Subject: CNC cutting table for small fabricators

We want to add a portable CNC plasma and flame cutter, with its own slat table, to our range. It is for small steel fabricators and repair yards who now cut plate by hand. We expect to sell 300 a year. Our buyers compare prices first, so it has to be a cheap machine for its class.

It must cut sheets of 1,500 x 3,000 mm with either process. The table carries a full sheet 20 mm thick, and smaller pieces up to 40 mm are cut with the flame. We need 4,000 mm/min along both directions and cut parts true to about 1 mm. The torches are machine torches with a 35 mm barrel. Allow 3 kg at the plasma torch for the torch and its share of the lead. Thin sheet warps as it is cut, and cut pieces tip up, so the torch has to follow the sheet and survive a snag.

Plates come in from the front and from both ends, so those three sides stay open. Everything that moves must stay inside a bay 4.5 m square. Owners also move the cutter between workshops. Without the table it should weigh less than 100 kg, with no single lift over 50 kg for two people.

It runs from a 230 V single-phase socket and takes 200 W for drives and controls. The plasma source and gas bottles are the owner's. Gas connections are to EN 560, with oxygen at 7 bar and propane at 1 bar. One emergency stop must end motion, arc and gas. Expect sparks, grinding dust and rough handling.

Our works is a welding and light machining shop. We have no budget for moulds or press tools, and our anodiser's bath takes nothing longer than 2.5 m.

**Design reasoning**

**What the brief turns into**

A full sheet 20 mm thick weighs 1.5 x 3 x 0.02 x 7,850 = 706 kg, so the slats carry 7,000 N. The cutter's worst case is the torch at full reach with 3 kg on it. A speed of 4,000 mm/min is 67 mm/s.

**1. One rail behind the table, and a boom from it**

A gantry on two rails would be stiffer. Its second rail adds about 43 kg to a cutter that I estimate at 84 kg, which breaks the 100 kg limit, and it stands where plates come in. One rail leaves the front and both ends open. The price is a boom without support at its tip.

**2. The boom slides through the carriage**

The other way is a fixed boom with a head running along it. That puts a 1.3 kg drive out at the head, or 1.3 x 9.81 x 1.8 = 23 N m more on the carriage, and the boom always lies over the plate. A sliding boom keeps both drives over the rail and draws back for loading. It needs room: drawn in, its tail and cable reach 2.0 m behind the rail's middle. The bay allows that.

The boom is an aluminium extrusion, 50 x 80 and 2,000 long. With head and payload (9 kg) 1,720 beyond the front roller, and a section of about 1.0 million mm4, it sags 88 x 1,720³ / (3 x 70,000 x 1,000,000) = 2 mm. Its own weight adds about 1 mm.

**3. Hardened rods in soft extrusions**

Ball rail guides would need machined seats 3.5 m long. Instead, 10 mm hardened rods lie in extruded grooves, whose ridges are rolled down onto them. Grooved, sealed track rollers run on the rods. One of each opposed pair sits in a bush 0.8 off centre, which takes up play.

- Head and payload give 9 x 9.81 x 1.82 = 161 N m. The boom with rods and rack, 13 kg at 0.77 m, gives 98. With hoses that is about 265 N m.
- Boom rollers stand 200 apart: 265 / 0.2 = 1,325 N. Half the hung weight brings this to over 1,400 N, against a static rating of 5,100 N.
- The rail's rods are 217 apart: 265 / 0.217 = 1,220 N, or just over 1,300 N with the hung weight. It falls on the roller beside the boom, along its axis. The larger roller there is rated 7,700 N static, but across its axis.

The yearly 1,050 m of rail and 600 m of boom spread the cost of two extrusion dies; their price is to be quoted, and the works asked whether its budget covers them.

**4. Two equal rack drives**

A NEMA 23 stepper of 1.2 N m drives a 20-tooth, module 1 pinion through a 5:1 gearbox. Half the torque gives 0.6 x 5 x 0.9 / 0.01 = 270 N. Bringing the 44 kg of carriage, boom, head and payload to speed in 0.1 s takes 30 N; the rest is for friction, hoses and dirt. Without the gearbox one full step would be 0.31 mm; with it, 0.063 mm.

Each motor stands on a plate that swings about one screw. A spring of about 115 N presses the pinion to the rack, and a nut sets the depth of mesh.

**5. A lift that holds itself and feels the sheet**

A belt or rack would need a brake. A Tr12 x 3 screw locks itself. From 0.38 N m at 30% efficiency it lifts 0.38 x 2π / 0.003 x 0.3 = 240 N. I count on 200 N, against 65 N hanging. The torch hangs on a yoke that can rise 8 mm. A switch opens after 0.7 mm of rise, when the nozzle finds the sheet; while the plasma cuts, arc voltage sets the height.

The torch arm grips its tube with a slit collar that slips at about 12 N m. A snag of 150 N along the boom, at 80 mm, therefore swings the torch aside.

**6. Both torches on one lift**

A flame torch fixed to the boom could not be set for plates from thin sheet to 40 mm. Its holder therefore clamps in a slotted bracket on the torch arm. It parks 74 above the plasma nozzle and drops 85 by hand, to 11 below it. Lowered, it runs from 37 under the slat tops to 63 over them.

**7. Sparks, dust and services**

Supply, drivers and boards sit on one tray under a welded sheet cover. The fan draws through a filter, and felt seals three sides of the boom; the fourth stays open for its stop blocks. Hoses, plasma lead and cable run through the boom without a joint. The boom cable hangs in a free loop of 1,000 from an arm near the middle of the tail's stroke, so no drag chain is needed.

**8. The table**

The frame is 40 x 40 x 2 tube, with braces and struts of 30 x 30 x 2. Slats are plain 50 x 4 bar, 85 apart, loose in combs, because the torch eats them. About 35 share the sheet, 200 N each. Even across the full 1,795 between the outer beams the stress is 200 x 1,795 / 8 / 1,667 = 27 MPa. Shims of 0 to 6 under the rail level it on the welded arms.

**Making**

- Table: S235 tube, sawn, MIG welded and painted; combs laser-cut; slats sawn from bar and left bare.
- Rail and boom: 6063 extrusions, sawn, tapped and rolled shut. Both stay as extruded; the rail would be too long for the anodiser's bath.
- Base and boom support: 10 mm 6061 plate, roller seats bored in one set-up. Their dowel holes are reamed with the two screwed together, and they stay a pair.
- Cover: 1.5 mm DC01, laser-cut and bent, welded and powder coated. No press tools.
- Lifter plates and torch holders: milled 6061; all but the lifter's top plate are anodised.
- Racks and pinions: C45; pinion teeth hobbed and hardened.
- Bought: rollers, geared motors, lead screw, controller, height controller, drivers, 24 V supply, valves, flashback arrestors and torches.

**Assembly and service**

1. Weld and paint the table. Fit rods and rack to the rail, shim it and bolt it down.
2. Build base, rollers, tray, boom support and reach drive. Roll the carriage on, then close the rail's ends.
3. Fit the travel drive, the empty cover, the connector plate and the panels.
4. Feed in the boom. Set its rollers and mesh through the openings in deck and rear wall, then close them.
5. Draw in the hoses and fit tail plate, stops, head plate, lifter and torches.
6. Fit the cable arm, clip up the loop and slide in the slats.

**Check against the brief**

- Sheet size: met for either torch, with 3,070 between stops along the rail and 1,520 along the boom. A stroke of just 1,500 would miss the sheet by a few millimetres, because the torch has to keep off the stops; the boom's rear stop block sits far enough back to leave 10 at each end. The torches stand 147 and 47 apart, so both reach only 2,923 x 1,473 in common; a full sheet is placed to suit the torch. Placed for the flame torch, its front 25 lie above the table's front beam, whose top is 50 below the sheet; whether a flame cut there burns into the beam is to be tested, as it is for either torch over the middle beam, which lies as far below every full sheet. If so, both beams need loose steel covers.
- Full 20 mm sheet: slats met, 27 MPa against S235's yield of 235, and 54 in one burnt to half its depth under a 40 mm piece, with the middle beam's help; the welded frame is to be load tested.
- 40 mm plate by flame: height met, with up to 23 mm under the nozzle before sag; the cut is to be tested.
- 4,000 mm/min: drives rated for it; to be tested with hoses on.
- Parts true to 1 mm: to be tested.
- 35 mm torches: met; both clamps are bored for them.
- 3 kg payload: to be tested. The boom rollers are well within their rating; the rail roller's axial load and the screws under the boom support are unproven: the one needs its maker's axial rating, the other a sum.
- Following the sheet: to be tested with plasma; missed with flame, which keeps the height it is set to. The flame nozzle needs a capacitive sensing ring, and a height controller that reads it; their price is to be worked out.
- Surviving a snag: missed. The arm turns only until the flame torch's mount meets the lifter, and a snag along the rail does not turn it. A spring-held torch mount must yield in every direction without meeting the lifter, and trip a switch that stops the cut; its release force and mass are to be worked out.
- Sparks and dust: missed; the cover is open beside the boom and at the hatch's slots. Guards that sparks cannot burn must cover both openings, let the stop blocks and the fan's air pass, and clear the rail's end plate; their shape is to be worked out. Rods and racks lie open to dust too, and need scrapers beside the rail's rollers and brushes beside the pinions, still to be designed.
- Rough handling: not shown; panel, boom and rail are to be tested by repeated carrying and setting up.
- Open sides: met. Bay: met, about 3.7 x 3.95 m.
- Mass: 84 kg, and 43 kg for the heaviest lift, which is the rail once boom and carriage are off it. Both are estimates; to be weighed.
- 200 W: the 24 V loads add up to 7.5 A, 180 W. At 85 to 90%, usual for such a supply, that draws 200 to 212 W: missed, unless the drivers are set to less current or the supply reaches 90%. The draw at the socket is to be tested.
- Gas: connections met, to EN 560. The valves are rated 15 bar; the whole lines are to be tested for pressure and flow.
- Emergency stop: to be tested. It cuts the drives' supply directly, and drops the arc and gas relays. With the arc on its relay alone, a welded contact would keep it burning. The stop button's third contact, in series with that relay, therefore opens the arc start line itself.
- Price: not costed; pieces, labour and dies are to be priced against rival machines before release.

Trade-offs I accept: no home switches, so the operator sets zero on the plate; the legs have no levelling feet.

**Sparks that get into the cover, and a torch that can't yield**

The model that follows lacks four things named in the check: the flame nozzle's sensing ring with its height controller, the spring-held torch mount, the scrapers and brushes, and the spark guards. The guards hold up its release because people could be hurt, the other three because the brief asks for what they mend.

design.py (build123d, millimetres) builds the pieces and their assembly, and ends with product, the parts list, where each made piece names the folder of its shop programs. Its other words: bodies: what moves as one, the first standing still; joins: how the copies of a body hold; joints: a tree, each at 0 in the pose drawn; stops: copies that meet at the end of a range; couples: gears, screws, belts and cables; followers: pushed along until they touch; springs: their two ends; cables: drawn only; order: each copy with the way it comes from, and how far; show: about six seconds of the product at work; carries: the load of its use; yearly: how many are made in a year; spec: the ratings, loads, sizes and flows of such a product; drives: what moves each axis; tools: tool points with their payload; tolerances: datums, sizes and fits that matter, by piece. Part 1 of 5:

FILE: design.py
"""Portable cantilever CNC plasma and flame cutter, 1,500 x 3,000 mm, on its welded slat table."""

import math
from collections import namedtuple

from build123d import *


RIGHT, BACK, UP = Vector(1, 0, 0), Vector(0, 1, 0), Vector(0, 0, 1)
LEFT, FRONT, DOWN = -RIGHT, -BACK, -UP
ON_BASE = (Align.CENTER, Align.CENTER, Align.MIN)
UNDER_TOP = (Align.CENTER, Align.CENTER, Align.MAX)

# ---------------------------------------------------------------- threads and holes
PITCH = {2: 0.4, 3: 0.5, 4: 0.7, 5: 0.8, 6: 1, 8: 1.25, 12: 1, 16: 1}  # M12 and M16 are fine threads
CLEAR = {2: 2.4, 3: 3.4, 4: 4.5, 5: 5.5, 6: 6.6, 8: 9}
CLINCH_HOLE = {3: 4.2, 4: 5.4}
LEAD_IN, DRILL_POINT = 0.4, 118
PIN, PIN_PRESS = 4, 3.98  # ISO 2338 m6, and the reamer for its press fit
PIPE_PITCH, G1_4, G3_8 = 1.337, 13.16, 16.66  # ISO 228 pipe threads

Bore = namedtuple("Bore", "kind at way d depth through head sink pitch", defaults=(True, 0, 0, 0))


def drilled(at, way, d, depth):
    return Bore("drill", Vector(at), way, d, depth)


def tapped(at, way, d, depth, through=False, pitch=None):
    return Bore("tap", Vector(at), way, d, depth, through, pitch=pitch or PITCH[d])


def reamed(at, way, d, depth, through=True):
    return Bore("ream", Vector(at), way, d, depth, through, d + 2 * LEAD_IN, LEAD_IN)


def seat(at, way, d, depth, through=False):
    return Bore("seat", Vector(at), way, d, depth, through, d + 2 * LEAD_IN, LEAD_IN)


def sunk(at, way, screw, depth):
    head = 2.24 * screw + 0.2  # ISO 10642
    return Bore("drill", Vector(at), way, CLEAR[screw], depth, True, head, (head - CLEAR[screw]) / 2)


def counterbored(at, way, screw, depth, head, sink):
    return Bore("counterbore", Vector(at), way, CLEAR[screw], depth, True, head, sink)


def corners(x, y):
    return [(-x, -y), (x, -y), (x, y), (-x, y)]


def polar(r, angle):
    return r * math.cos(math.radians(angle)), r * math.sin(math.radians(angle))


# ---------------------------------------------------------------- table
TABLE_L, TABLE_H = 3500, 440
NEAR_Y, FAR_Y = -1850, -55  # middles of the long beams
MID_Y = (NEAR_Y + FAR_Y) / 2
TUBE, BRACE, TUBE_WALL, TUBE_R = 40, 30, 2, 4
CROSS_L = FAR_Y - NEAR_Y - TUBE
SLAT_T, SLAT_H, SLAT_L, SLAT_Y = 4, 50, 1840, -1850
SLAT_X, SLAT_PITCH, SLAT_PLACES = 105, 85, 40
POST_X = [SLAT_X + (gap + 0.5) * SLAT_PITCH for gap in (1, 11, 24, 29)]  # posts stand between two slats
LEG_X = [TUBE / 2, *POST_X[1:], TABLE_L - TUBE / 2]
BAYS = [b - a - TUBE for a, b in zip(LEG_X, LEG_X[1:])]
ARM_X = sorted(LEG_X + POST_X[:1])
NEAR_BRACE_Z, FAR_BRACE_Z = 260, 200
RAIL_Z = 568
SHIM = (35, 30, 3)  # a pack under each bolt, made up from 0 to 6 thick until the rail lies level
ARM_Z = RAIL_Z - SHIM[2] - TUBE
POST_L = ARM_Z - TABLE_H
ARM_Y, ARM_L = -125, 290
ARM_PLATE = (3, 50, 90)  # across the end of the second arm
STRUT_ANGLE, STRUT_L = 60, 360
COMB_T, COMB_H, COMB_SLOTS, COMB_END = 3, 25, 10, 27.5
FINGER_H, FINGER_FOOT, FINGER_TIP, COMB_GAP = 35, 10, 4, 4.6
COMB_L = (COMB_SLOTS - 1) * SLAT_PITCH + 2 * COMB_END
TABLE_EARTH_AT, EARTH_BOSS = Vector(LEG_X[1], FAR_Y + TUBE / 2, 160), 4  # on the back of a leg
VENT = 4  # lets the hot air out of a closed tube
PLATE_AT, PLATE_W, PLATE_L, PLATE_T = (310, -135), 1070, 1840, 5
CUT_D, CUT_PITCH, CUT_FIRST = 105, 160, (127, -143)

# ---------------------------------------------------------------- racks and pinions
MODULE, PRESSURE_ANGLE, BACKLASH = 1, 20, 0.1
TOOTH = math.pi * MODULE
RACK_W, RACK_H, RAIL_RACK_TEETH, BOOM_RACK_TEETH = 15, 15, 1040, 520
RACK_BACK = RACK_H - MODULE  # from the pitch line
RACK_SCREW = 6.4  # from the back
RACK_SCREW_PITCH = 240
NUT_LIP, NUT_SLOT, NUT_NECK = 5.5, (8.4, 7), 5.5  # channel for ISO 4032 M5 nuts
PINION_TEETH, PINION_W, PINION_L, PINION_HUB, PINION_BORE = 20, 16, 28, 17, 8
PINION_R = MODULE * PINION_TEETH / 2
KEY, KEY_L, KEY_SUNK, KEYWAY_TO = 2, 16, 1.2, 5  # DIN 6885 key 2 x 2
PINION_HOLES = [tapped((0, -PINION_HUB / 2, 22), BACK, 4, 5.5, True)]


def rack_holes(teeth):
    gaps = int(teeth * TOOTH / RACK_SCREW_PITCH - 0.2)
    return [sunk((teeth * TOOTH / 2 + (k - gaps / 2) * RACK_SCREW_PITCH, RACK_W / 2, RACK_SCREW - RACK_BACK), FRONT, 5, RACK_W) for k in range(gaps + 1)]


# ---------------------------------------------------------------- rail
RAIL_L, RAIL_W, RAIL_H, RAIL_WALL = 3500, 220, 68, 3
ROD_D, ROD_SUNK = 10, 1.5
GROOVE_PLAY, GROOVE_LIP = 0.2, (1.4, 0.4)  # a rod's groove as extruded, and the ridge on each side of it
RAIL_ROD = (RAIL_W / 2 - ROD_SUNK, 57)
RAIL_LIP, RAIL_SEAT, RAIL_TROUGH = 96, RAIL_H - RACK_W, 50
ARCH_HALF, ARCH_TOP = 58, 66
FOOT_INNER, HOLLOW = 76, (60, 26)
T_BOLT_Y, T_BOLT_L, T_LIP, T_WASHER = 95, 65, 4, (23, 8.4, 4)
SIDE_SLOT_Z = 31
PORT = 5  # screw port at the core size of M6
RAIL_PORTS = [(side * y, z) for y, z in ((101.5, 45.5), (81, 7.5)) for side in (-1, 1)]
RAIL_HOLES = [tapped((x, y, z), way, 6, 16) for x, way in ((0, RIGHT), (RAIL_L, LEFT)) for y, z in RAIL_PORTS]
RAIL_RACK_TEETH_BEHIND = 159  # teeth to the left of the pinion
END_T, END_STOP_W, END_STOP_H = 5, 160, 138
BUFFER_AT, BUFFER_D, BUFFER_H = (-72, 60), 15, 15
END_HOLES = [tapped((*BUFFER_AT, END_T), DOWN, 4, END_T, True)]
SLEEVE_D, SLEEVE_BORE = 20, 14  # keeps the T-bolt from crushing the arm, and lets it shift 3 each way
ARM_HOLES = [drilled((0, TUBE / 2, y - ARM_Y), FRONT, SLEEVE_D + 0.25, TUBE) for y in (-T_BOLT_Y, T_BOLT_Y)]

# ---------------------------------------------------------------- guide rollers (z = 0 on the plate that carries them)
Roller = namedtuple("Roller", "d width reach inner seal")
Bush = namedtuple("Bush", "flats collar seat spigot bore")
Stud = namedtuple("Stud", "flats head d journal neck relief length thread pitch")
ECCENTRIC, BUSH_PLAY = 0.8, 0.03

# At full reach with 3 kg, a rail roller carries 1,310 N along its axis and a boom roller 1,490 N across it.
RAIL_ROLLER = Roller(42, 19, 24, 20, 31)  # LFR5301-10, static rating 7,700 N
BOOM_ROLLER = Roller(35, 15.9, 20.65, 17.5, 27)  # LFR5201-10, static rating 5,100 N
ROLLER_BUSH = Bush(19, 5.5, 16, 9, 12)
ROLLER_STUD = Stud(17, 5, 11.99, 28, 7.7, 3, 47, 10, 1.5)
RAIL_WHEEL_OFF, BOOM_WHEEL_OFF = (ROLLER_BUSH.collar + roller.width / 2 for roller in (RAIL_ROLLER, BOOM_ROLLER))

# ---------------------------------------------------------------- drive unit (z = 0 on the plate that carries it, the rack at +y)
SWING_T, SWING_L, SWING_W, SWING_R = 5, 112, 68, 5
PIVOT_X, SWING_ANGLE, SHOULDER_D = 46, 3, 8
SWING_SHIM, SWING_PLAY = (14, SHOULDER_D, 1), 0.15  # DIN 988 rings under the shoulder screws' heads set the plate's end play
TAB_W, TAB_H, TAB_SHIFT = 22, 36, 2.6  # the tab moves sideways as the plate swings
TAB_Y = -SWING_W / 2 - SWING_R - SWING_T
SPRING_X, SPRING_Z = SWING_L / 2 - TAB_W / 2, 25
SPRING_WIRE, SPRING_D, SPRING_COILS, SPRING_FREE, SPRING_FITTED = 1.8, 12, 7, 33, 25
ANCHOR, ANCHOR_T, ANCHOR_L = 35, 5, 30
ANCHOR_Y = TAB_Y - SPRING_FITTED
NEMA_SIDE, NEMA_PITCH, NEMA_PILOT = 57, 47.14, 38.1  # NEMA 23 flange
GEARBOX_L, STEPPER_L = 40, 56
PINION_Z, STEPPER_SOCKET_Z = -29, SWING_T + GEARBOX_L + STEPPER_L - 9  # the pinion's end runs clear above the rack's seat
SWING_HOLES = [reamed((-PIVOT_X, 0, SWING_T), DOWN, SHOULDER_D, SWING_T), *[sunk((x, y, 0), UP, 5, SWING_T) for x, y in corners(NEMA_PITCH / 2, NEMA_PITCH / 2)]]
ANCHOR_HOLES = [tapped((0, ANCHOR_T, SPRING_Z), FRONT, 6, ANCHOR_T, True), *[drilled((x, 23, ANCHOR_T), DOWN, CLEAR[5], ANCHOR_T) for x in (-9, 9)]]

# ---------------------------------------------------------------- boom (section: w along x, h upward)
BOOM_W, BOOM_H, BOOM_L, BOOM_WALL = 50, 80, 2000, 3
BOOM_RIDGE, BOOM_ROD_W = 2, 13
BOOM_GROOVES, BOOM_GROOVE_R = (19, 12, -30), 1.5  # along its left side
BOOM_SEAT = BOOM_H / 2 - RACK_W
BOOM_ROD_H = BOOM_H / 2 - ROD_SUNK
BOOM_OUTLINE = [(-BOOM_W / 2, -BOOM_H / 2, 3), (BOOM_W / 2, -BOOM_H / 2, 3), (BOOM_W / 2, BOOM_H / 2, 2), (BOOM_RIDGE, BOOM_H / 2), (BOOM_RIDGE, BOOM_SEAT), (-BOOM_W / 2, BOOM_SEAT, 2)]
BOOM_PORTS = [(-18, -33), (18, -26), (18, 17), (-18, 18)]
BOOM_TIP_Y = -1449
BOOM_TAIL_Y = BOOM_TIP_Y + BOOM_L
BOOM_RACK_TEETH_BEHIND = 110
REACH = (-1200, 320)  # 1,500 for the sheet, and 10 to keep off each stop
STOP_L, STOP_W, STOP_H, STOP_PITCH, BOOM_STOP_H = 30, 15, 12, 16, 28.5
STOP_HOLES = [counterbored((x, 0, STOP_H), DOWN, 5, STOP_H, 9.5, 5.5) for x in (-STOP_PITCH / 2, STOP_PITCH / 2)]

# ---------------------------------------------------------------- carriage (origin under the base, between the front wheels)
CARRIAGE_AT = Vector(510, 0, RAIL_Z + RAIL_ROD[1] + RAIL_WHEEL_OFF)
PLATE = 10
SHEET, SHEET_R = 1.5, 1.5
COVER_W, SKIRT_Z, DECK_Z, REAR_X, REAR_R = 300, -2, 180, 387, 20
INNER_W = COVER_W - 2 * SHEET
BASE_X, BASE_W = (-18, 385), INNER_W - 0.6
WHEELBASE = 340
RAIL_WHEEL_Y = RAIL_ROD[0] + RAIL_ROLLER.reach
BOOM_X, BOOM_Z, BOOM_WHEEL_Y = 325, 88, 100
SUPPORT_X, SUPPORT_W, SUPPORT_H = BOOM_X + BOOM_ROD_W + BOOM_WHEEL_OFF, 292, 155
SHELF_Z = 133
TRAVEL_DRIVE_AT = Vector(200, RAIL_LIP - RACK_BACK - PINION_R, PLATE)
REACH_DRIVE_AT = Vector(BOOM_X + BOOM_RIDGE - RACK_BACK - PINION_R, 0, SHELF_Z + PLATE)
BASE_STOP_X = (0, BASE_X[1] - STOP_L / 2)
TRAVEL = (BUFFER_H + STOP_L / 2 - CARRIAGE_AT.X - BASE_STOP_X[0], RAIL_L - BUFFER_H - STOP_L / 2 - CARRIAGE_AT.X - BASE_STOP_X[1])
BOOM_STOP_Y = (REACH[0] - SUPPORT_W / 2 - STOP_L / 2, REACH[1] + SUPPORT_W / 2 + STOP_L / 2)

SLOPE, SLOPE_FOOT = 40, (-61, 96)
CHIN, CHIN_ANGLE, NOSE_R = (-22, SKIRT_Z), 135, 40
HUMP_S, HUMP_END, HUMP_BACK, HUMP_R = 305, 36, 60, 13.5
OPENING = (293, 365, 39, 136)  # for the boom: from x, to x, from z, to z
CAP_L, CAP_W, CAP_H = 84, 76, 66
PANEL_S, PANEL, PANEL_BODY, PANEL_SCREWS = 100, (270, 170, 8), (240, 146, 45), corners(128, 78)
HEIGHT_S, HEIGHT_PANEL, HEIGHT_BODY, HEIGHT_SCREWS = 237, (170, 64, 3), (148, 52, 36), corners(80, 25)
CONTROLLER_SOCKETS, HEIGHT_SOCKETS = (105, 78, 50, 24), ((1, -12), (1, 12), (-1, 12), (-1, -12))
STOP_BUTTON_AT = (128, 212)  # on the far cheek of the hump, in sight and reach from the keypad and from the aisle behind the rail
LID_X, LID, LID_WINDOW, LID_SCREWS = 281, (168, 274), (148, 244), corners(64, 130)  # in the deck, over the reach drive and the upper boom rollers
COVER_SCREW_X = (40, 170, 300)
HATCH_Z, HATCH, HATCH_WINDOW, HATCH_SCREWS = 83, (272, 154), (232, 140), corners(127, 55)  # in the rear wall
LOUVRES, LOUVRE_PITCH, LOUVRE = 12, 16, (5, 60)  # air outlet in the hatch
WIPER_T, WIPER_LAP, WIPER_PRESS = 3, 9, 0.3

# connector plate on the far side
CONNECTOR_AT, CONNECTOR_PLATE, CONNECTOR_WINDOW, CONNECTOR_SCREWS = (177, 100), (198, 132), (172, 106), corners(92, 59)
INLET_AT, INLET_CUT, INLET_SCREWS = (60, -5), (27.5, 47.5), (-20, 20)  # IEC 60320 C14
FAN_AT, FAN, FAN_T, FAN_PITCH = (-50, 18), 60, 25, 50
FILTER, FILTER_T, FILTER_WALL = 64, 8, 1.5
ARC_SOCKET_AT, START_SOCKET_AT, BOOM_SOCKET_AT = (18, -36), (-12, -36), (-56, -35)  # GX16, GX16, GX20
RELEASE_AT, EARTH_AT = (10, 30), (10, -3)
CORD_CLIP_AT, CORD_D, CORD_CLIP_T, CORD_CLIP_W, CORD_CLIP_REACH = (52, -42), 8, 1, 12, 11
COVER_EARTH_AT = (62, 95)  # in the far side itself
TAG_T, TOOTHED_T = 0.8, 0.5

# The cable arm takes the boom cable out to the middle of the tail's stroke
CABLE_ARM_X, CABLE_ARM_Y, CABLE_ARM_L, CABLE_ARM_W, CABLE_ARM_T, CABLE_ARM_GAP = 180, 117, 840, 50, 5, 1
CABLE_ARM_HOLES = [drilled((x, CABLE_ARM_T, z), FRONT, CLEAR[5], CABLE_ARM_T) for x, z in ((16, 23), (28, 9), (40, 23))]
CABLE_CLIP_HOLES = [tapped((0, y, z), RIGHT, 4, CABLE_ARM_T, True) for y, z in ((20, 300), (20, 580), (44, 822))]
LOOP_L = 1000  # of cable between the arm's last clip and the one on the tail plate

# electronics tray
TRAY_LIFT = 8
TRAY_Z = PLATE + TRAY_LIFT
TRAY_OUTLINE = [(-13, -112, 4), (30, -112, 2), (30, -144, 4), (248, -144, 4), (248, -62, 4), (222, -62, 2), (222, 32, 4), (141, 32, 2), (141, 126, 4), (30, 126, 4), (30, 112, 2), (-13, 112, 4)]
TRAY_SCREWS = [(60, -116), (60, 116), (241, -103), (190, 25)]
SUPPLY_AT, SUPPLY_SCREWS = (47.5, 0), corners(75, 25)
SUPPLY_L, SUPPLY_W, SUPPLY_H, SUPPLY_STEP, SUPPLY_ENDS, SUPPLY_PITCH = 215, 115, 30, 17, 9, 9.5
SUPPLY_TERMINAL_Y = 3 + (SUPPLY_ENDS * SUPPLY_PITCH - SUPPLY_W) / 2
DRIVER_AT, DRIVER, DRIVER_SCREWS = [(174, -123), (174, -83)], (118, 34, 75), (-55, 55)
BOARD_AT, BOARD, BOARD_SCREWS, BOARD_LIFT = (166, -20), (100, 80, 1.6), corners(45, 35), 8
BOARD_PLUGS = {"supply": (-42, 16), "controller": (-43, -4), "height controller": (26, -33), "reach driver": (-10, -33), "travel driver": (3, -33),
               "arc start": (-8, 34), "release switch": (6, 34), "fan": (17, 34), "stop button": (-30, -17), "gas valves": (44, 16)}
DIVIDER_AT, DIVIDER, DIVIDER_SCREWS = (125, 73), (30, 90, 1.6), [(0, -40), (0, 40)]
DIVIDER_PLUGS = {"arc voltage": (0, 28), "height controller": (-3, -28)}


def on_slope(s):
    run, rise = polar(s, SLOPE)
    return SLOPE_FOOT[0] + run, SLOPE_FOOT[1] + rise


def meet(a, a_angle, b, b_angle):
    """Where two lines cross, each given by a point and an angle."""
    (ux, uy), (vx, vy) = polar(1, a_angle), polar(1, b_angle)
    along = ((b[0] - a[0]) * vy - (b[1] - a[1]) * vx) / (ux * vy - uy * vx)
    return a[0] + along * ux, a[1] + along * uy


NOSE = meet(CHIN, CHIN_ANGLE, SLOPE_FOOT, SLOPE)
SHOULDER = meet(SLOPE_FOOT, SLOPE, (0, DECK_Z), 0)
HUMP_TOP = on_slope(HUMP_S)
HUMP_TIP = tuple(a + b for a, b in zip(HUMP_TOP, polar(HUMP_END, SLOPE - 90)))
HUMP_FOOT = meet(HUMP_TIP, HUMP_BACK, (0, DECK_Z), 0)


def put(at, z=UP, x=None):
    """A place: its origin, the way of its z, and that of its x."""
    return Plane(origin=Vector(at), z_dir=z, x_dir=x if x is not None else (BACK if abs(z.X) > 0.9 else RIGHT)).location


def slope_place(s):
    x, z = on_slope(s)
    normal = polar(1, SLOPE + 90)
    return put((x, 0, z), Vector(normal[0], 0, normal[1]), FRONT)


def drive_holes(place):
    """What a drive unit needs in the plate that carries it."""
    under = lambda x, y: (place * Pos(x, y, -PLATE)).position
    return [seat(under(0, -1), UP, 28, PLATE, True),
            *[tapped(under(x, 0), UP, 6, PLATE, True) for x in (-PIVOT_X, PIVOT_X)],
            *[tapped(under(SPRING_X - h.at.X, ANCHOR_Y - h.at.Y), UP, 5, PLATE, True) for h in ANCHOR_HOLES[1:]]]


# (x, y, off-centre) of each wheel on its plate: the far rail wheels and the upper boom wheels are set by eccentric bushes
RAIL_WHEELS = [(x, side * RAIL_WHEEL_Y, ECCENTRIC * (side > 0)) for side in (-1, 1) for x in (0, WHEELBASE)]
BOOM_WHEELS = [(y, BOOM_Z - PLATE + side * (BOOM_ROD_H + BOOM_ROLLER.reach), ECCENTRIC * (side > 0)) for side in (-1, 1) for y in (-BOOM_WHEEL_Y, BOOM_WHEEL_Y)]
SUPPORT_SCREW_Y, SUPPORT_DOWEL_Y, SHELF_SCREW_Y = (-86, -24, 24, 86), (-52, 52), (-48, 0, 48)
SUPPORT_DOWEL_DEPTH = 10  # drill and reamer go through the base and this far into the support in one pass
BASE_SUPPORT_HOLES = [sunk((SUPPORT_X + PLATE / 2, y, 0), UP, 5, PLATE) for y in SUPPORT_SCREW_Y]
BASE_EDGE_HOLES = [tapped((x, side * BASE_W / 2, PLATE / 2), FRONT * side, 4, 10) for side in (-1, 1) for x in COVER_SCREW_X]
BASE_HOLES = [*[seat((x + off, y, 0), UP, ROLLER_BUSH.seat, PLATE, True) for x, y, off in RAIL_WHEELS],
              *[reamed((SUPPORT_X + PLATE / 2, y, 0), UP, PIN_PRESS, PLATE + SUPPORT_DOWEL_DEPTH) for y in SUPPORT_DOWEL_Y],
              *[tapped((x + h.at.X, BUFFER_AT[0], 0), UP, 5, PLATE, True) for x in BASE_STOP_X for h in STOP_HOLES],
              *[tapped((x, y, 0), UP, 4, PLATE, True) for x, y in TRAY_SCREWS],
              *[tapped((CABLE_ARM_X + h.at.X, CABLE_ARM_Y + h.at.Z, 0), UP, 5, PLATE, True) for h in CABLE_ARM_HOLES],
              *drive_holes(put(TRAVEL_DRIVE_AT)), *BASE_SUPPORT_HOLES, *BASE_EDGE_HOLES]
SUPPORT_SHELF_HOLES = [drilled((y, SHELF_Z - PLATE / 2, 0), UP, CLEAR[5], PLATE) for y in SHELF_SCREW_Y]
SUPPORT_HOLES = [*[seat((x + off, y, 0), UP, ROLLER_BUSH.seat, PLATE, True) for x, y, off in BOOM_WHEELS], *SUPPORT_SHELF_HOLES,
                 *[tapped((y, 0, PLATE / 2), BACK, 5, 12) for y in SUPPORT_SCREW_Y],
                 *[reamed((y, 0, PLATE / 2), BACK, PIN_PRESS, SUPPORT_DOWEL_DEPTH, False) for y in SUPPORT_DOWEL_Y]]
SHELF_EDGE = SUPPORT_X - REACH_DRIVE_AT.X
SHELF_OUTLINE = [(SHELF_EDGE, -64, 2), (SHELF_EDGE, 60, 2), (-38, 60, 8), (-38, -26, 10), (-106, -26, 6), (-106, -64, 6)]
SHELF_HOLES = [*drive_holes(put((0, 0, PLATE), UP, FRONT)), *[tapped((SHELF_EDGE, y, PLATE / 2), LEFT, 5, 12) for y in SHELF_SCREW_Y]]

# ---------------------------------------------------------------- lifter (origin on the screw's axis, under the bottom plate)
HEAD_T = 6
LIFTER_W, LIFTER_T, TOP_T, LIFTER_BACK, LIFTER_FRONT, LIFTER_LAP = 76, 8, 12, 35, 28, 4
LIFTER_AT = Vector(CARRIAGE_AT.X + BOOM_X, BOOM_TIP_Y - HEAD_T - LIFTER_T - LIFTER_BACK, 645)
STROKE, OVERRUN, FLOAT = 100, 4, 8  # from limit switch to limit switch; on from each to its stop, where the motor coasts 1.4; of the yoke
YOKE, YOKE_Z, BLOCK = (68, 38, 16), 46, (68, 36, 13)
GUIDE_X, GUIDE_SEAT, GUIDE_BUSH, BUSH_PROUD = 24, 4, (14, 20), 8  # the block's bushes stand proud, as its top stops
LEAD, LEAD_D, LEAD_L, JOURNAL_D, JOURNAL_L = 3, 12, 135, 8, 9.5  # Tr12 x 3
NUT_FLANGE, NUT_BARREL, NUT_SCREW_X = (33, 4), (18, 10), 12.5
HANG = YOKE[2] + FLOAT + NUT_FLANGE[1]  # from the yoke's underside to the block's
HANGERS, HANGER_D, HANGER_L = [(-GUIDE_X, -12.5), (GUIDE_X, 12.5)], 5, HANG - YOKE[2] + BLOCK[2]
LIFT = (LIFTER_T - YOKE_Z, LIFTER_T + STROKE + 2 * OVERRUN - YOKE_Z)
BLOCK_Z = YOKE_Z + HANG
TOP_Z = BLOCK_Z + LIFT[1] + BLOCK[2] + BUSH_PROUD
LIFTER_H = TOP_Z + TOP_T
END_W = LIFTER_W - 2 * SHEET
END_OUTLINE = [(-END_W / 2, -LIFTER_FRONT, 2), (END_W / 2, -LIFTER_FRONT, 2), (END_W / 2, LIFTER_BACK), (-END_W / 2, LIFTER_BACK)]
GUIDE_L = TOP_Z - LIFTER_T + 2 * GUIDE_SEAT - 0.2
QUILL_D, QUILL_WALL, QUILL_L, QUILL_PLAY, QUILL_PIN_L = 20, 3.5, 155, 0.04, 12
QUILL_Z = YOKE_Z + YOKE[2] - QUILL_L
THRUST, CLIP_GROOVE = (15, 24, 5), (14.3, 1.1)  # ball bearing 6802, static rating 1,250 N; DIN 471 circlip 15 x 1
RETAINER, RETAINER_T = 32, 2.5
COUPLING_D, COUPLING_L, COUPLING_HUB, CROSS_PIN, CROSS_PIN_PRESS, CROSS_PIN_Z = 17, 20, 10, (16, 3), 2.99, 4.5
COUPLING_Z = TOP_Z - COUPLING_HUB
LIFT_MOTOR_D, LIFT_GEAR_L, LIFT_CAN_L, LIFT_CAP_L, LIFT_MOTOR_PCD, LIFT_MOTOR_BOSS = 38, 22, 36, 16, 31, 22
LIFT_SHAFT_L, LIFT_KEY_L, LIFT_KEY_Z = 12, 8, -7

SWITCH_L, SWITCH_H, SWITCH_T, SWITCH_BELOW, SWITCH_PITCH, SWITCH_HOLE = 19.8, 10.2, 6.4, 2.9, 9.5, 2.35  # microswitch 20 x 10 with a roller
SWITCH_HINGE, SWITCH_LIFT, SWITCH_REACH, SWITCH_WIDE, SWITCH_PX, SWITCH_PD = (-8.6, 7.6), 12.5, 16, 3.6, -2.5, 2
SWITCH_ROLLER, SWITCH_RISE, SWITCH_SWING = 4.8, 3.4, 10.5
SWITCH_TX, SWITCH_TERM_W, SWITCH_TERM_L, SWITCH_TERM_T, SWITCH_EYE = (-8, 0.8, 8), 3.2, 6.4, 0.5, 1.6
SWITCH_PRESSED, SWITCH_TURN = 14.1, 10  # the roller's top from the holes, and its lever's turn: it is free at 16.8, trips at 14.8 and bottoms at 14
SWITCH_TRIP = 5.4  # along the switch, from the holes to the end of the ramp that trips it
CAM_X, CAM_BACK, CAM_RAMP, CAM_DEEP = (-9, 1), LIFTER_BACK - 1, 3, 8  # the block's nose runs past the limit switches and holds them down
LOWER_SWITCH = (CAM_X[0] - SWITCH_PRESSED, BLOCK_Z + LIFT[0] + OVERRUN + CAM_RAMP + SWITCH_TRIP)
UPPER_SWITCH = (CAM_X[1] + SWITCH_PRESSED, BLOCK_Z + LIFT[1] - OVERRUN + BLOCK[2] - CAM_RAMP - SWITCH_TRIP)
TOUCH_SWITCH = (-4, 3)  # x and z on the block's front
FLAG_T, FLAG_SCREW_X, FLAG_SLOT, FLAG_HOOK = 3, (14, 24), 6.5, HANG + TOUCH_SWITCH[1] + SWITCH_PRESSED
FLAG_OUTLINE = [(9, 1, 1), (29, 1, 1), (29, 15, 1), (17, 15, 2), (17, FLAG_HOOK + FLAG_T, 2), (-1, FLAG_HOOK + FLAG_T), (-1, FLAG_HOOK), (9, FLAG_HOOK, 1)]
BLOCK_OUTLINE = [*[(x, y, 3) for x, y in corners(BLOCK[0] / 2, BLOCK[1] / 2)[:3]], (CAM_X[1], BLOCK[1] / 2, 7), (CAM_X[1], CAM_BACK), (CAM_X[0], CAM_BACK),
                 (CAM_X[0], BLOCK[1] / 2, 7), (-BLOCK[0] / 2, BLOCK[1] / 2, 3)]
CAM_RAMPS = [[(x, z), (x + side * CAM_RAMP, z), (x, z + side * CAM_RAMP)] for x, z, side in ((CAM_X[0], 0, 1), (CAM_X[1], BLOCK[2], -1))]

LIFTER_SOCKET_AT, VALVE_SOCKET_AT, MOTOR_LEAD_AT, MOTOR_LEAD_HOLE = (25, 22), (25, -15), (-18, -21), 6  # GX16, GX12
END_SCREW_X, LIFTER_COVER_Y, LIFTER_COVER_GAP = (-12, 12), (-22, 9), 0.4
LIFTER_BOLTS = [(x, z) for x in (-30, 30) for z in (18, 143)]
END_BACK_HOLES = [tapped((x, LIFTER_BACK, LIFTER_T / 2), FRONT, 4, 10) for x in END_SCREW_X]
TOP_COVER_HOLES = [tapped((side * END_W / 2, y, LIFTER_T / 2), LEFT * side, 3, 6) for side in (-1, 1) for y in LIFTER_COVER_Y]
BOTTOM_COVER_HOLES = TOP_COVER_HOLES[:2]  # on the right, the flame shield leaves no room for a key
BOTTOM_HOLES = [reamed((0, 0, LIFTER_T), DOWN, 24, LIFTER_T), *[seat((x, 0, LIFTER_T), DOWN, ROD_D, GUIDE_SEAT) for x in (-GUIDE_X, GUIDE_X)], *END_BACK_HOLES, *BOTTOM_COVER_HOLES]
TOP_MOTOR_HOLES = [drilled((*polar(LIFT_MOTOR_PCD / 2, a), 0), UP, CLEAR[3], TOP_T) for a in (45, 135, 225, 315)]
TOP_HOLES = [seat((0, 0, 0), UP, LIFT_MOTOR_BOSS, TOP_T, True), seat((0, 0, 0), UP, *THRUST[1:]), *[seat((x, 0, 0), UP, ROD_D, GUIDE_SEAT) for x in (-GUIDE_X, GUIDE_X)],
             *[tapped((*at, 0), UP, d, TOP_T, True) for at, d in ((LIFTER_SOCKET_AT, 16), (VALVE_SOCKET_AT, 12))],
             drilled((*MOTOR_LEAD_AT, 0), UP, MOTOR_LEAD_HOLE, TOP_T), *TOP_MOTOR_HOLES, *END_BACK_HOLES, *TOP_COVER_HOLES]
BACK_END_HOLES = [sunk((x, z + LIFTER_T / 2, 0), UP, 4, LIFTER_T) for z in (0, TOP_Z) for x in END_SCREW_X]
BACK_SWITCH_HOLES = [tapped((x, z + side * SWITCH_PITCH / 2, LIFTER_T), DOWN, 2, 4.5) for x, z in (LOWER_SWITCH, UPPER_SWITCH) for side in (-1, 1)]
BACK_HOLES = [*BACK_END_HOLES, *[tapped((x, z, 0), UP, 6, LIFTER_T, True) for x, z in LIFTER_BOLTS], *BACK_SWITCH_HOLES]
BLOCK_NUT_HOLES = [tapped((x, 0, BLOCK[2]), DOWN, 3, BLOCK[2], True) for x in (-NUT_SCREW_X, NUT_SCREW_X)]
BLOCK_SWITCH_HOLES = [tapped((TOUCH_SWITCH[0] + side * SWITCH_PITCH / 2, -BLOCK[1] / 2, TOUCH_SWITCH[1]), BACK, 2, 4.5) for side in (-1, 1)]
BLOCK_HOLES = [reamed((0, 0, BLOCK[2]), DOWN, NUT_BARREL[0], BLOCK[2]), *[reamed((x, 0, BLOCK[2]), DOWN, GUIDE_BUSH[0], BLOCK[2]) for x in (-GUIDE_X, GUIDE_X)],
               *[drilled((*at, BLOCK[2]), DOWN, CLEAR[HANGER_D], BLOCK[2]) for at in HANGERS], *BLOCK_NUT_HOLES, *BLOCK_SWITCH_HOLES]
YOKE_PIN_HOLES = [reamed((0, side * YOKE[1] / 2, YOKE[2] / 2), FRONT * side, PIN_PRESS, (YOKE[1] - QUILL_D) / 2 + 1) for side in (-1, 1)]
YOKE_FLAG_HOLES = [tapped((x, -YOKE[1] / 2, YOKE[2] / 2), BACK, 3, 7) for x in FLAG_SCREW_X]
YOKE_HOLES = [reamed((0, 0, YOKE[2]), DOWN, QUILL_D, YOKE[2]), *[reamed((x, 0, YOKE[2]), DOWN, GUIDE_BUSH[0], YOKE[2]) for x in (-GUIDE_X, GUIDE_X)],
              *[tapped((*at, YOKE[2]), DOWN, 4, 10) for at in HANGERS], *YOKE_PIN_HOLES, *YOKE_FLAG_HOLES]
QUILL_HOLES = [reamed((0, side * QUILL_D / 2, QUILL_L - YOKE[2] / 2), FRONT * side, PIN, QUILL_WALL + 1) for side in (-1, 1)]
COUPLING_HOLES = [reamed((0, -COUPLING_D / 2, CROSS_PIN_Z), BACK, CROSS_PIN_PRESS, COUPLING_D)]

# ---------------------------------------------------------------- torches and their holders
TORCH_OFF, TORCH_D, TORCH_GAP, TORCH_L = 80, 35, 3, 282
GUARD_R, GUARD_ANGLE = 150, 35  # the coiled lead guard leans over in an arc
ARM_T, ARM_W, ARM_TAIL, JAW_W, JAW_L, JAW_GAP, SLIT = 20, 32, 23, 60, 22, 1, 2
JAW_SCREW_Y = (-24, 24)
ARM_PAD, PAD_SCREW_X, PAD_SCREW_Z = 10, (22, 50), 8  # the arm's back takes the flame bracket
ARM_OUTLINE = [(-ARM_TAIL, -ARM_W / 2, 3), (ARM_PAD, -ARM_W / 2, 7), (ARM_PAD, -JAW_W / 2, 4), (TORCH_OFF - JAW_GAP / 2, -JAW_W / 2),
               (TORCH_OFF - JAW_GAP / 2, JAW_W / 2), (TORCH_OFF - JAW_L - 4, JAW_W / 2, 4), (TORCH_OFF - JAW_L - 4, ARM_W / 2, 7), (-ARM_TAIL, ARM_W / 2, 3)]
ARM_PINCH = [drilled((-16, ARM_W / 2, ARM_T / 2), FRONT, CLEAR[5], ARM_W / 2), tapped((-16, -ARM_W / 2, ARM_T / 2), BACK, 5, ARM_W / 2, True)]
TORCH_ARM_HOLES = [reamed((0, 0, ARM_T), DOWN, QUILL_D, ARM_T), *ARM_PINCH, *[tapped((TORCH_OFF - JAW_GAP / 2, y, ARM_T / 2), LEFT, 5, 14) for y in JAW_SCREW_Y],
                   *[tapped((x, -JAW_W / 2, PAD_SCREW_Z), BACK, 5, 12) for x in PAD_SCREW_X]]
JAW_HOLES = [counterbored((JAW_L, y, ARM_T / 2), LEFT, 5, JAW_L, 9.5, 8) for y in JAW_SCREW_Y]
FLAME_AT, FLAME_D, FLAME_TIP = Vector(LIFTER_AT.X + 67, -1545, 660), TORCH_D, -88  # origin under its holder, which is parked at the top of its slots
HOLDER_W, HOLDER_T, HOLDER_NOSE = 44, 20, 37
HOLDER_BACK = LIFTER_AT.Y + JAW_W / 2 - FLAME_AT.Y
HOLDER_PINCH = [drilled((HOLDER_W / 2, -27, HOLDER_T / 2), LEFT, CLEAR[6], HOLDER_W / 2), tapped((-HOLDER_W / 2, -27, HOLDER_T / 2), RIGHT, 6, HOLDER_W / 2, True)]
HOLDER_GUARD_HOLES = [tapped((-HOLDER_W / 2, y, HOLDER_T / 2), RIGHT, 4, 10) for y in (32, 52)]
HOLDER_BACK_HOLES = [tapped((x, HOLDER_BACK, HOLDER_T / 2), FRONT, 6, 16) for x in (-11, 11)]
HOLDER_HOLES = [seat((0, 0, HOLDER_T), DOWN, FLAME_D, HOLDER_T, True), *HOLDER_PINCH, *HOLDER_GUARD_HOLES, *HOLDER_BACK_HOLES]
SHIELD_T, SHIELD_FRONT, SHIELD_RIGHT, SHIELD_BACK, SHIELD_LOW, SHIELD_TOP = 2.5, -63, 88, 72, -42, 62

# The flame bracket carries the holder on the torch arm, so that the lift moves both torches (x from the lifter's axis, y up from the arm's underside)
BRACKET_T, BRACKET_BAR = 6, 20
FLAME_DROP = 85  # at the slots' lower ends the flame nozzle stands below the plasma nozzle
RISER = (FLAME_AT.X - LIFTER_AT.X, FLAME_AT.Z - LIFTER_AT.Z - QUILL_Z)
BRACKET_SLOTS = [(RISER[0] + h.at.X, RISER[1] + h.at.Z - FLAME_DROP / 2) for h in HOLDER_BACK_HOLES]
BRACKET_HOLES = [sunk((-x, PAD_SCREW_Z, 0), UP, 5, BRACKET_T) for x in PAD_SCREW_X]
HOLDER_WASHER = (12, 6.4, 1.6)  # ISO 7089 M6

# plates on the boom's ends, in the boom's section
BOOM_AXIS_Z = CARRIAGE_AT.Z + BOOM_Z
HEAD_OUTLINE = [(-LIFTER_W / 2, -78, 4), (LIFTER_W / 2 + 2, -78, 4), (LIFTER_W / 2 + 2, 74, 4), (-LIFTER_W / 2, 74, 4)]
HEAD_SLOTS = [(x, LIFTER_AT.Z + z - BOOM_AXIS_Z) for x, z in LIFTER_BOLTS]
HEAD_BOOM_HOLES = [sunk((w, h, HEAD_T), DOWN, 6, HEAD_T) for w, h in BOOM_PORTS]
# Hoses, lead and cable pass through the boom without a joint. They end in the open air on the tail plate, whose frame has y running back from the boom's end.
TAIL_T, TAIL_W, TAIL_L, TAIL_FLOOR, TAIL_TAB = 5, 110, 200, -55, (36, 20)
TAIL_BUSH_AT, TAIL_BUSH = (-3, -8), (36, 32)  # the gaps between the hoses air the boom
LEAD_H, TAIL_SOCKET_H, TAIL_EYE = 2, -26, (70, 16)  # the grip of the supply lines hooks into the eye
HOSE_D, BARB_L, FERRULE_L, OXYGEN_TAILS = 12, 20, 15, 11  # ISO 3821 hose of 6 bore
SHUT_OFF, SHUT_OFF_AT, SHUT_OFF_SCREWS, PIPE_IN = (26, 44, 28), [(-40, 166), (40, 166)], [(-7, -6), (7, 6)], 10  # fuel, oxygen
TAIL_BOOM_HOLES = [drilled((w, TAIL_T, h), FRONT, CLEAR[6], TAIL_T) for w, h in BOOM_PORTS]
TAIL_LEAD_HOLES = [tapped((0, TAIL_L, LEAD_H), FRONT, 16, TAIL_T, True, 1.5)]
TAIL_CLIP_HOLE = tapped((-44, 0, -30), BACK, 4, TAIL_T, True)
TAIL_VALVE_HOLES = [drilled((x + u, y + v, TAIL_FLOOR - TAIL_T), UP, CLEAR[5], TAIL_T) for x, y in SHUT_OFF_AT for u, v in SHUT_OFF_SCREWS]
TAIL_HOLES = [*TAIL_BOOM_HOLES, *TAIL_VALVE_HOLES, drilled((TAIL_BUSH_AT[0], 0, TAIL_BUSH_AT[1]), BACK, TAIL_BUSH[0], TAIL_T),
              drilled((0, TAIL_L, TAIL_SOCKET_H), FRONT, 20.2, TAIL_T), drilled((0, TAIL_EYE[0], TAIL_FLOOR), DOWN, TAIL_EYE[1], TAIL_T)]
GROMMET_HOLE, GROMMET_BORE = 25, 21
LEAD_EXIT = drilled((BOOM_L - 45, -BOOM_W / 2, -6), BACK, GROMMET_HOLE, BOOM_WALL)
HOSE_EXITS = [drilled((BOOM_L - back, BOOM_W / 2, -4.5), FRONT, GROMMET_HOLE, BOOM_WALL) for back in (20, 50, 80)]
BOOM_HOLES = [*[tapped((x, w, h), way, 6, 18) for x, way in ((0, RIGHT), (BOOM_L, LEFT)) for w, h in BOOM_PORTS], LEAD_EXIT, *HOSE_EXITS,
              *[tapped((BOOM_TAIL_Y - y + h.at.X, BOOM_W / 2, BOOM_STOP_H), FRONT, 5, 11) for y in BOOM_STOP_Y for h in STOP_HOLES]]


# ================================================================ sketches and features
def outline(points, plane=Plane.XY):
    """A closed outline; a point's third number rounds that corner."""
    with BuildSketch() as sketch:
        Polygon(*[p[:2] for p in points], align=None)
        for x, y, r in (p for p in points if len(p) == 3):
            fillet(sketch.vertices().sort_by_distance((x, y, 0))[0], r)
    face = sketch.face()
    return plane * (face if face.normal_at().Z > 0 else -face)


def half_section(points):
    """(radius, z) points, to revolve about z."""
    return outline(points, Plane.XZ)


def folded(path, thickness, plane=Plane.XY):
    """The edge of a bent sheet whose outside follows the path, turning right at each (x, y, outside radius)."""
    ways = [(Vector(b[:2]) - Vector(a[:2])).normalized() for a, b in zip(path, path[1:])]
    inside = []
    for point, before, after in zip(path, ways[:1] + ways, ways + ways[-1:]):
        inward = (before + after).cross(UP) / (1 + before.dot(after))
        inside.append((point[0] + inward.X * thickness, point[1] + inward.Y * thickness, *(r - thickness for r in point[2:])))
    return outline([*path, *reversed(inside)], plane)


def mirrored(half):
    """A symmetric outline from its right half."""
    return [*half, *((-p[0], *p[1:]) for p in reversed(half))]


def hexagon(across_flats, z=0):
    with BuildSketch(Plane.XY.offset(z)) as sketch:
        RegularPolygon(across_flats / 2, 6, major_radius=False)
    return sketch.sketch


def bore(holes):
    """Cuts holes into the part that is being built."""
    for h in holes:
        with Locations(put(h.at, h.way)):
            Cylinder(h.d / 2, h.depth, align=ON_BASE, mode=Mode.SUBTRACT)
            if h.kind == "tap" and not h.through:
                Cylinder((h.d - h.pitch) / 2, h.depth + 3 * h.pitch, align=ON_BASE, mode=Mode.SUBTRACT)
            if h.kind == "ream" and not h.through:
                pilot = h.d / 2 - 0.1
                Cylinder(pilot, h.depth + 0.5, align=ON_BASE, mode=Mode.SUBTRACT)
                with Locations((0, 0, h.depth + 0.5)):
                    Cone(pilot, 0, pilot / math.tan(math.radians(DRILL_POINT / 2)), align=ON_BASE, mode=Mode.SUBTRACT)
            if h.kind == "counterbore":
                Cylinder(h.head / 2, h.sink, align=ON_BASE, mode=Mode.SUBTRACT)
            elif h.head:
                Cone(h.head / 2, h.d / 2, h.sink, align=ON_BASE, mode=Mode.SUBTRACT)


# ================================================================ table
def vent(side):
    return [drilled((0, -side / 2, 40), BACK, VENT, TUBE_WALL)]


def square_tube(side, length, holes=()):
    with BuildPart() as tube:
        with BuildSketch():
            RectangleRounded(side, side, TUBE_R)
            RectangleRounded(side - 2 * TUBE_WALL, side - 2 * TUBE_WALL, TUBE_R - TUBE_WALL, mode=Mode.SUBTRACT)
        extrude(amount=length)
        bore(holes)
    return tube.part


def make_leg():
    return square_tube(TUBE, TABLE_H - TUBE)


def make_long_beam():
    return square_tube(TUBE, TABLE_L)


def make_middle_beam():
    return square_tube(TUBE, TABLE_L - 2 * TUBE, vent(TUBE))


def make_cross_beam():
    return square_tube(TUBE, CROSS_L, vent(TUBE))


def make_post():
    return square_tube(TUBE, POST_L, vent(TUBE))


def make_rail_arm():
    return square_tube(TUBE, ARM_L, ARM_HOLES)


def make_arm_sleeve():
    return ring(SLEEVE_D, SLEEVE_BORE, TUBE)


def make_arm_plate():
    with BuildPart() as plate:
        Box(*ARM_PLATE, align=ON_BASE)
    return plate.part


def make_end_brace():
    return square_tube(BRACE, CROSS_L, vent(BRACE))


def make_brace(bay):
    return square_tube(BRACE, BAYS[bay], vent(BRACE))


STRUT_HOLES = [drilled((BRACE / 2, 0, STRUT_L / 2), LEFT, VENT, TUBE_WALL)]


def make_strut():
    with BuildPart() as strut:
        with Locations((0, 0, -BRACE)):
            add(square_tube(BRACE, STRUT_L + 2 * BRACE))
        split(bisect_by=Plane.XY.rotated((0, STRUT_ANGLE, 0)), keep=Keep.TOP)
        split(bisect_by=Plane((0, 0, STRUT_L)).rotated((0, STRUT_ANGLE - 90, 0)), keep=Keep.BOTTOM)
        bore(STRUT_HOLES)
    return strut.part


def make_slat_comb():
    """A strip with a pair of fingers for each slat; the first slot is at the origin."""
    points = [(COMB_L - COMB_END, 0), (COMB_L - COMB_END, -COMB_H), (-COMB_END, -COMB_H), (-COMB_END, 0)]
    finger = [(COMB_GAP / 2, -0.5), (COMB_GAP / 2, FINGER_H - 4), (COMB_GAP / 2 + 1, FINGER_H), (COMB_GAP / 2 + FINGER_TIP, FINGER_H), (COMB_GAP / 2 + FINGER_FOOT, 0)]
    pair = [(-x, y) for x, y in reversed(finger)] + finger
    for k in range(COMB_SLOTS):
        points += [(k * SLAT_PITCH + x, y) for x, y in pair]
    with BuildPart() as comb:
        extrude(outline(points), COMB_T)
    return comb.part


def make_slat():
    with BuildPart() as slat:
        Box(SLAT_T, SLAT_H, SLAT_L, align=ON_BASE)
    return slat.part

def make_work_plate():
    """The plate being cut: three rows of discs have dropped out, and two rows still hang by a tab."""
    discs = lambda column, count: [(CUT_FIRST[0] + column * CUT_PITCH, CUT_FIRST[1] - k * CUT_PITCH) for k in range(count)]
    with BuildSketch() as kerf:
        Circle(CUT_D / 2)
        Circle(CUT_D / 2 - 3, mode=Mode.SUBTRACT)
        Rectangle(20, CUT_D, align=(Align.CENTER, Align.MAX), mode=Mode.SUBTRACT)
    with BuildPart() as plate:
        with BuildSketch():
            Rectangle(PLATE_W, PLATE_L, align=(Align.MIN, Align.MAX))
            with Locations(discs(0, 8) + discs(1, 8) + discs(3.9, 6)):
                Circle(CUT_D / 2, mode=Mode.SUBTRACT)
            with Locations(discs(1.95, 7) + discs(2.9, 7)):
                add(kerf.sketch, mode=Mode.SUBTRACT)
            with Locations((0, -1385)):
                Rectangle(175, 3, align=(Align.MIN, Align.CENTER), mode=Mode.SUBTRACT)
        extrude(amount=PLATE_T)
    return plate.part


# ================================================================ rail and boom
def nut_channel(x, top):
    """The slot under a rack, for the nuts of its screws."""
    w, h = NUT_SLOT
    return outline([(x + u, top + v) for u, v in mirrored([(NUT_NECK / 2, 1), (NUT_NECK / 2, -NUT_LIP), (w / 2, -NUT_LIP), (w / 2, -NUT_LIP - h)])])


def rod_groove(at, angle, rolled):
    """Cuts a rod's groove into the section that is being drawn. It is extruded open; the rod is laid in, and the two ridges are rolled down onto it."""
    with Locations(Location(at, angle)):
        if rolled:
            Circle(ROD_D / 2, mode=Mode.SUBTRACT)
            return
        width = ROD_D + GROOVE_PLAY
        with Locations((ROD_SUNK, 0)):
            Rectangle(2 * GROOVE_LIP[1], width + 2 * GROOVE_LIP[0])
        with Locations((ROD_D / 2, 0)):
            SlotOverall(2 * ROD_D, width, mode=Mode.SUBTRACT)


def rail_section(rolled):
    """Seven cells under an arched top, on two feet."""
    edge = RAIL_W / 2
    floor = HOLLOW[1] + RAIL_WALL
    roof = RAIL_TROUGH - RAIL_WALL
    with BuildSketch() as section:
        with BuildLine():
            Polyline((ARCH_HALF, RAIL_TROUGH), (82, RAIL_TROUGH), (84.5, RAIL_SEAT), (RAIL_LIP, RAIL_SEAT), (RAIL_LIP, RAIL_H), (edge - 2, RAIL_H), (edge, RAIL_H - 2),
                     (edge, 0), (FOOT_INNER, 0), HOLLOW, (0, HOLLOW[1]))
            mirror(about=Plane.YZ)
            ThreePointArc((-ARCH_HALF, RAIL_TROUGH), (0, ARCH_TOP), (ARCH_HALF, RAIL_TROUGH))
        make_face()
        with BuildSketch(mode=Mode.PRIVATE) as cells:
            with BuildLine():
                Polyline((ARCH_HALF - 1, roof), (82.5, roof), (82.5, 37.5), (99, 37.5), (99, 21.5), (edge - RAIL_WALL, 21.5), (edge - RAIL_WALL, 14), (71, 14), (61.8, floor), (0, floor))
                mirror(about=Plane.YZ)
                ThreePointArc((1 - ARCH_HALF, roof), (0, ARCH_TOP - RAIL_WALL), (ARCH_HALF - 1, roof))
            make_face()
            for side in (-1, 1):
                for a, b in (((24, floor - 2), (10, ARCH_TOP)), ((60, floor - 2), (73, roof + 2)), ((60, floor - 1.5), (102, floor - 1.5))):
                    add(rib((side * a[0], a[1]), (side * b[0], b[1])), mode=Mode.SUBTRACT)
            fillet(cells.vertices(), 1)
        add(cells.sketch, mode=Mode.SUBTRACT)
        for side in (-1, 1):
            add(nut_channel(side * (RAIL_LIP - RACK_SCREW), RAIL_SEAT), mode=Mode.SUBTRACT)
            add(outline([(side * T_BOLT_Y + u, v) for u, v in mirrored([(4.25, -1), (4.25, T_LIP), (7.25, T_LIP), (7.25, T_LIP + 7)])]), mode=Mode.SUBTRACT)  # DIN 650 slot 8
            add(outline([(side * (edge - v), SIDE_SLOT_Z + u) for u, v in mirrored([(4, -1), (4, 3), (6.5, 3), (6.5, 8)])]), mode=Mode.SUBTRACT)
            rod_groove((side * RAIL_ROD[0], RAIL_ROD[1]), 90 - side * 90, rolled)
        with Locations(RAIL_PORTS):
            Circle(PORT / 2, mode=Mode.SUBTRACT)
    return section.face()


def rib(a, b):
    across = (Vector(b) - Vector(a)).normalized().cross(UP) * RAIL_WALL / 2
    return outline([(p.X, p.Y) for p in (Vector(a) + across, Vector(b) + across, Vector(b) - across, Vector(a) - across)])


def make_rail(rolled=True):
    section = Plane.YZ * rail_section(rolled)
    with BuildPart() as rail:
        extrude(section, RAIL_L, dir=RIGHT)
        bore(RAIL_HOLES)
    return rail.part


def boom_section(rolled):
    w, h = BOOM_W / 2, BOOM_H / 2
    iw, ih = w - BOOM_WALL, h - BOOM_WALL
    with BuildSketch() as section:
        add(outline(BOOM_OUTLINE))
        add(outline([(-iw, -27, 1), (-12, -27, 4), (-12, -ih, 1), (5, -ih, 1), (5, -30.5, 3), (12, -30.5, 1), (12, -20.5, 4), (iw, -20.5, 1),
                     (iw, 11.5, 1), (12, 11.5, 4), (12, 24, 1), (5, 24, 1), (5, 9.5, 3), (-iw, 9.5, 1)]), mode=Mode.SUBTRACT)  # cable way
        add(nut_channel(BOOM_RIDGE - RACK_SCREW, BOOM_SEAT), mode=Mode.SUBTRACT)
        with Locations([(-w, height) for height in BOOM_GROOVES]):
            Circle(BOOM_GROOVE_R, mode=Mode.SUBTRACT)
        for side in (-1, 1):
            rod_groove((BOOM_ROD_W, side * BOOM_ROD_H), side * 90, rolled)
        with Locations(BOOM_PORTS):
            Circle(PORT / 2, mode=Mode.SUBTRACT)
    return section.face()


def make_boom(rolled=True):
    """x runs from the tail to the tip."""
    section = Plane.YZ * boom_section(rolled)
    with BuildPart() as boom:
        extrude(section, BOOM_L, dir=RIGHT)
        bore(BOOM_HOLES)
    return boom.part


def rod(length, d=ROD_D):
    with BuildPart() as bar:
        Cylinder(d / 2, length, align=ON_BASE)
    return bar.part


def make_rail_rod():
    return rod(RAIL_L)


def make_boom_rod():
    return rod(BOOM_L)


def make_rack(teeth):
    """Along x, the pitch line on the axis and the teeth upward; each end lies in the middle of a gap."""
    slope = math.tan(math.radians(PRESSURE_ANGLE))
    depth, holes = -1.25 * MODULE, rack_holes(teeth)
    root, tip = (TOOTH / 4 + BACKLASH / 2 + slope * z for z in (depth, MODULE))
    points = [(teeth * TOOTH, depth), (teeth * TOOTH, -RACK_BACK), (0, -RACK_BACK), (0, depth)]
    for x in (k * TOOTH for k in range(teeth)):
        points += [(x + root, depth), (x + tip, MODULE), (x + TOOTH - tip, MODULE), (x + TOOTH - root, depth)]
    profile = Face(Wire.make_polygon([(x, RACK_W / 2, z) for x, z in points]))
    with BuildPart() as rack:
        extrude(profile, RACK_W, dir=FRONT, clean=False)
        with Locations([put(h.at, -h.way) for h in holes]):
            CounterSinkHole(holes[0].d / 2, holes[0].head / 2, RACK_W, 90)
    return rack.part


def make_rail_rack():
    return make_rack(RAIL_RACK_TEETH)


def make_boom_rack():
    return make_rack(BOOM_RACK_TEETH)


def end_plate(top):
    """Closes the rail's cells and holds its rods in; top is the right half of its upper edge."""
    with BuildPart() as plate:
        extrude(outline(mirrored([(HOLLOW[0] - 2, HOLLOW[1] - 2, 3), (FOOT_INNER - 4, 0, 2), (RAIL_W / 2, 0, 2), (RAIL_W / 2, RAIL_H, 2), *top])), END_T)
        with Locations([(y, z, END_T) for y, z in RAIL_PORTS]):
            Hole(CLEAR[6] / 2)
        bore(END_HOLES)
    return plate.part


def make_left_end_plate():
    return end_plate([(62, RAIL_H, 3), (52, 56, 6), (20, RAIL_H, 60)])


def make_right_end_plate():
    return end_plate([(END_STOP_W / 2, RAIL_H, 3), (END_STOP_W / 2, END_STOP_H, 4)])


def make_stop_block():
    with BuildPart() as block:
        with BuildSketch():
            RectangleRounded(STOP_L, STOP_W, 1.5)
        extrude(amount=STOP_H)
        bore(STOP_HOLES)
    return block.part
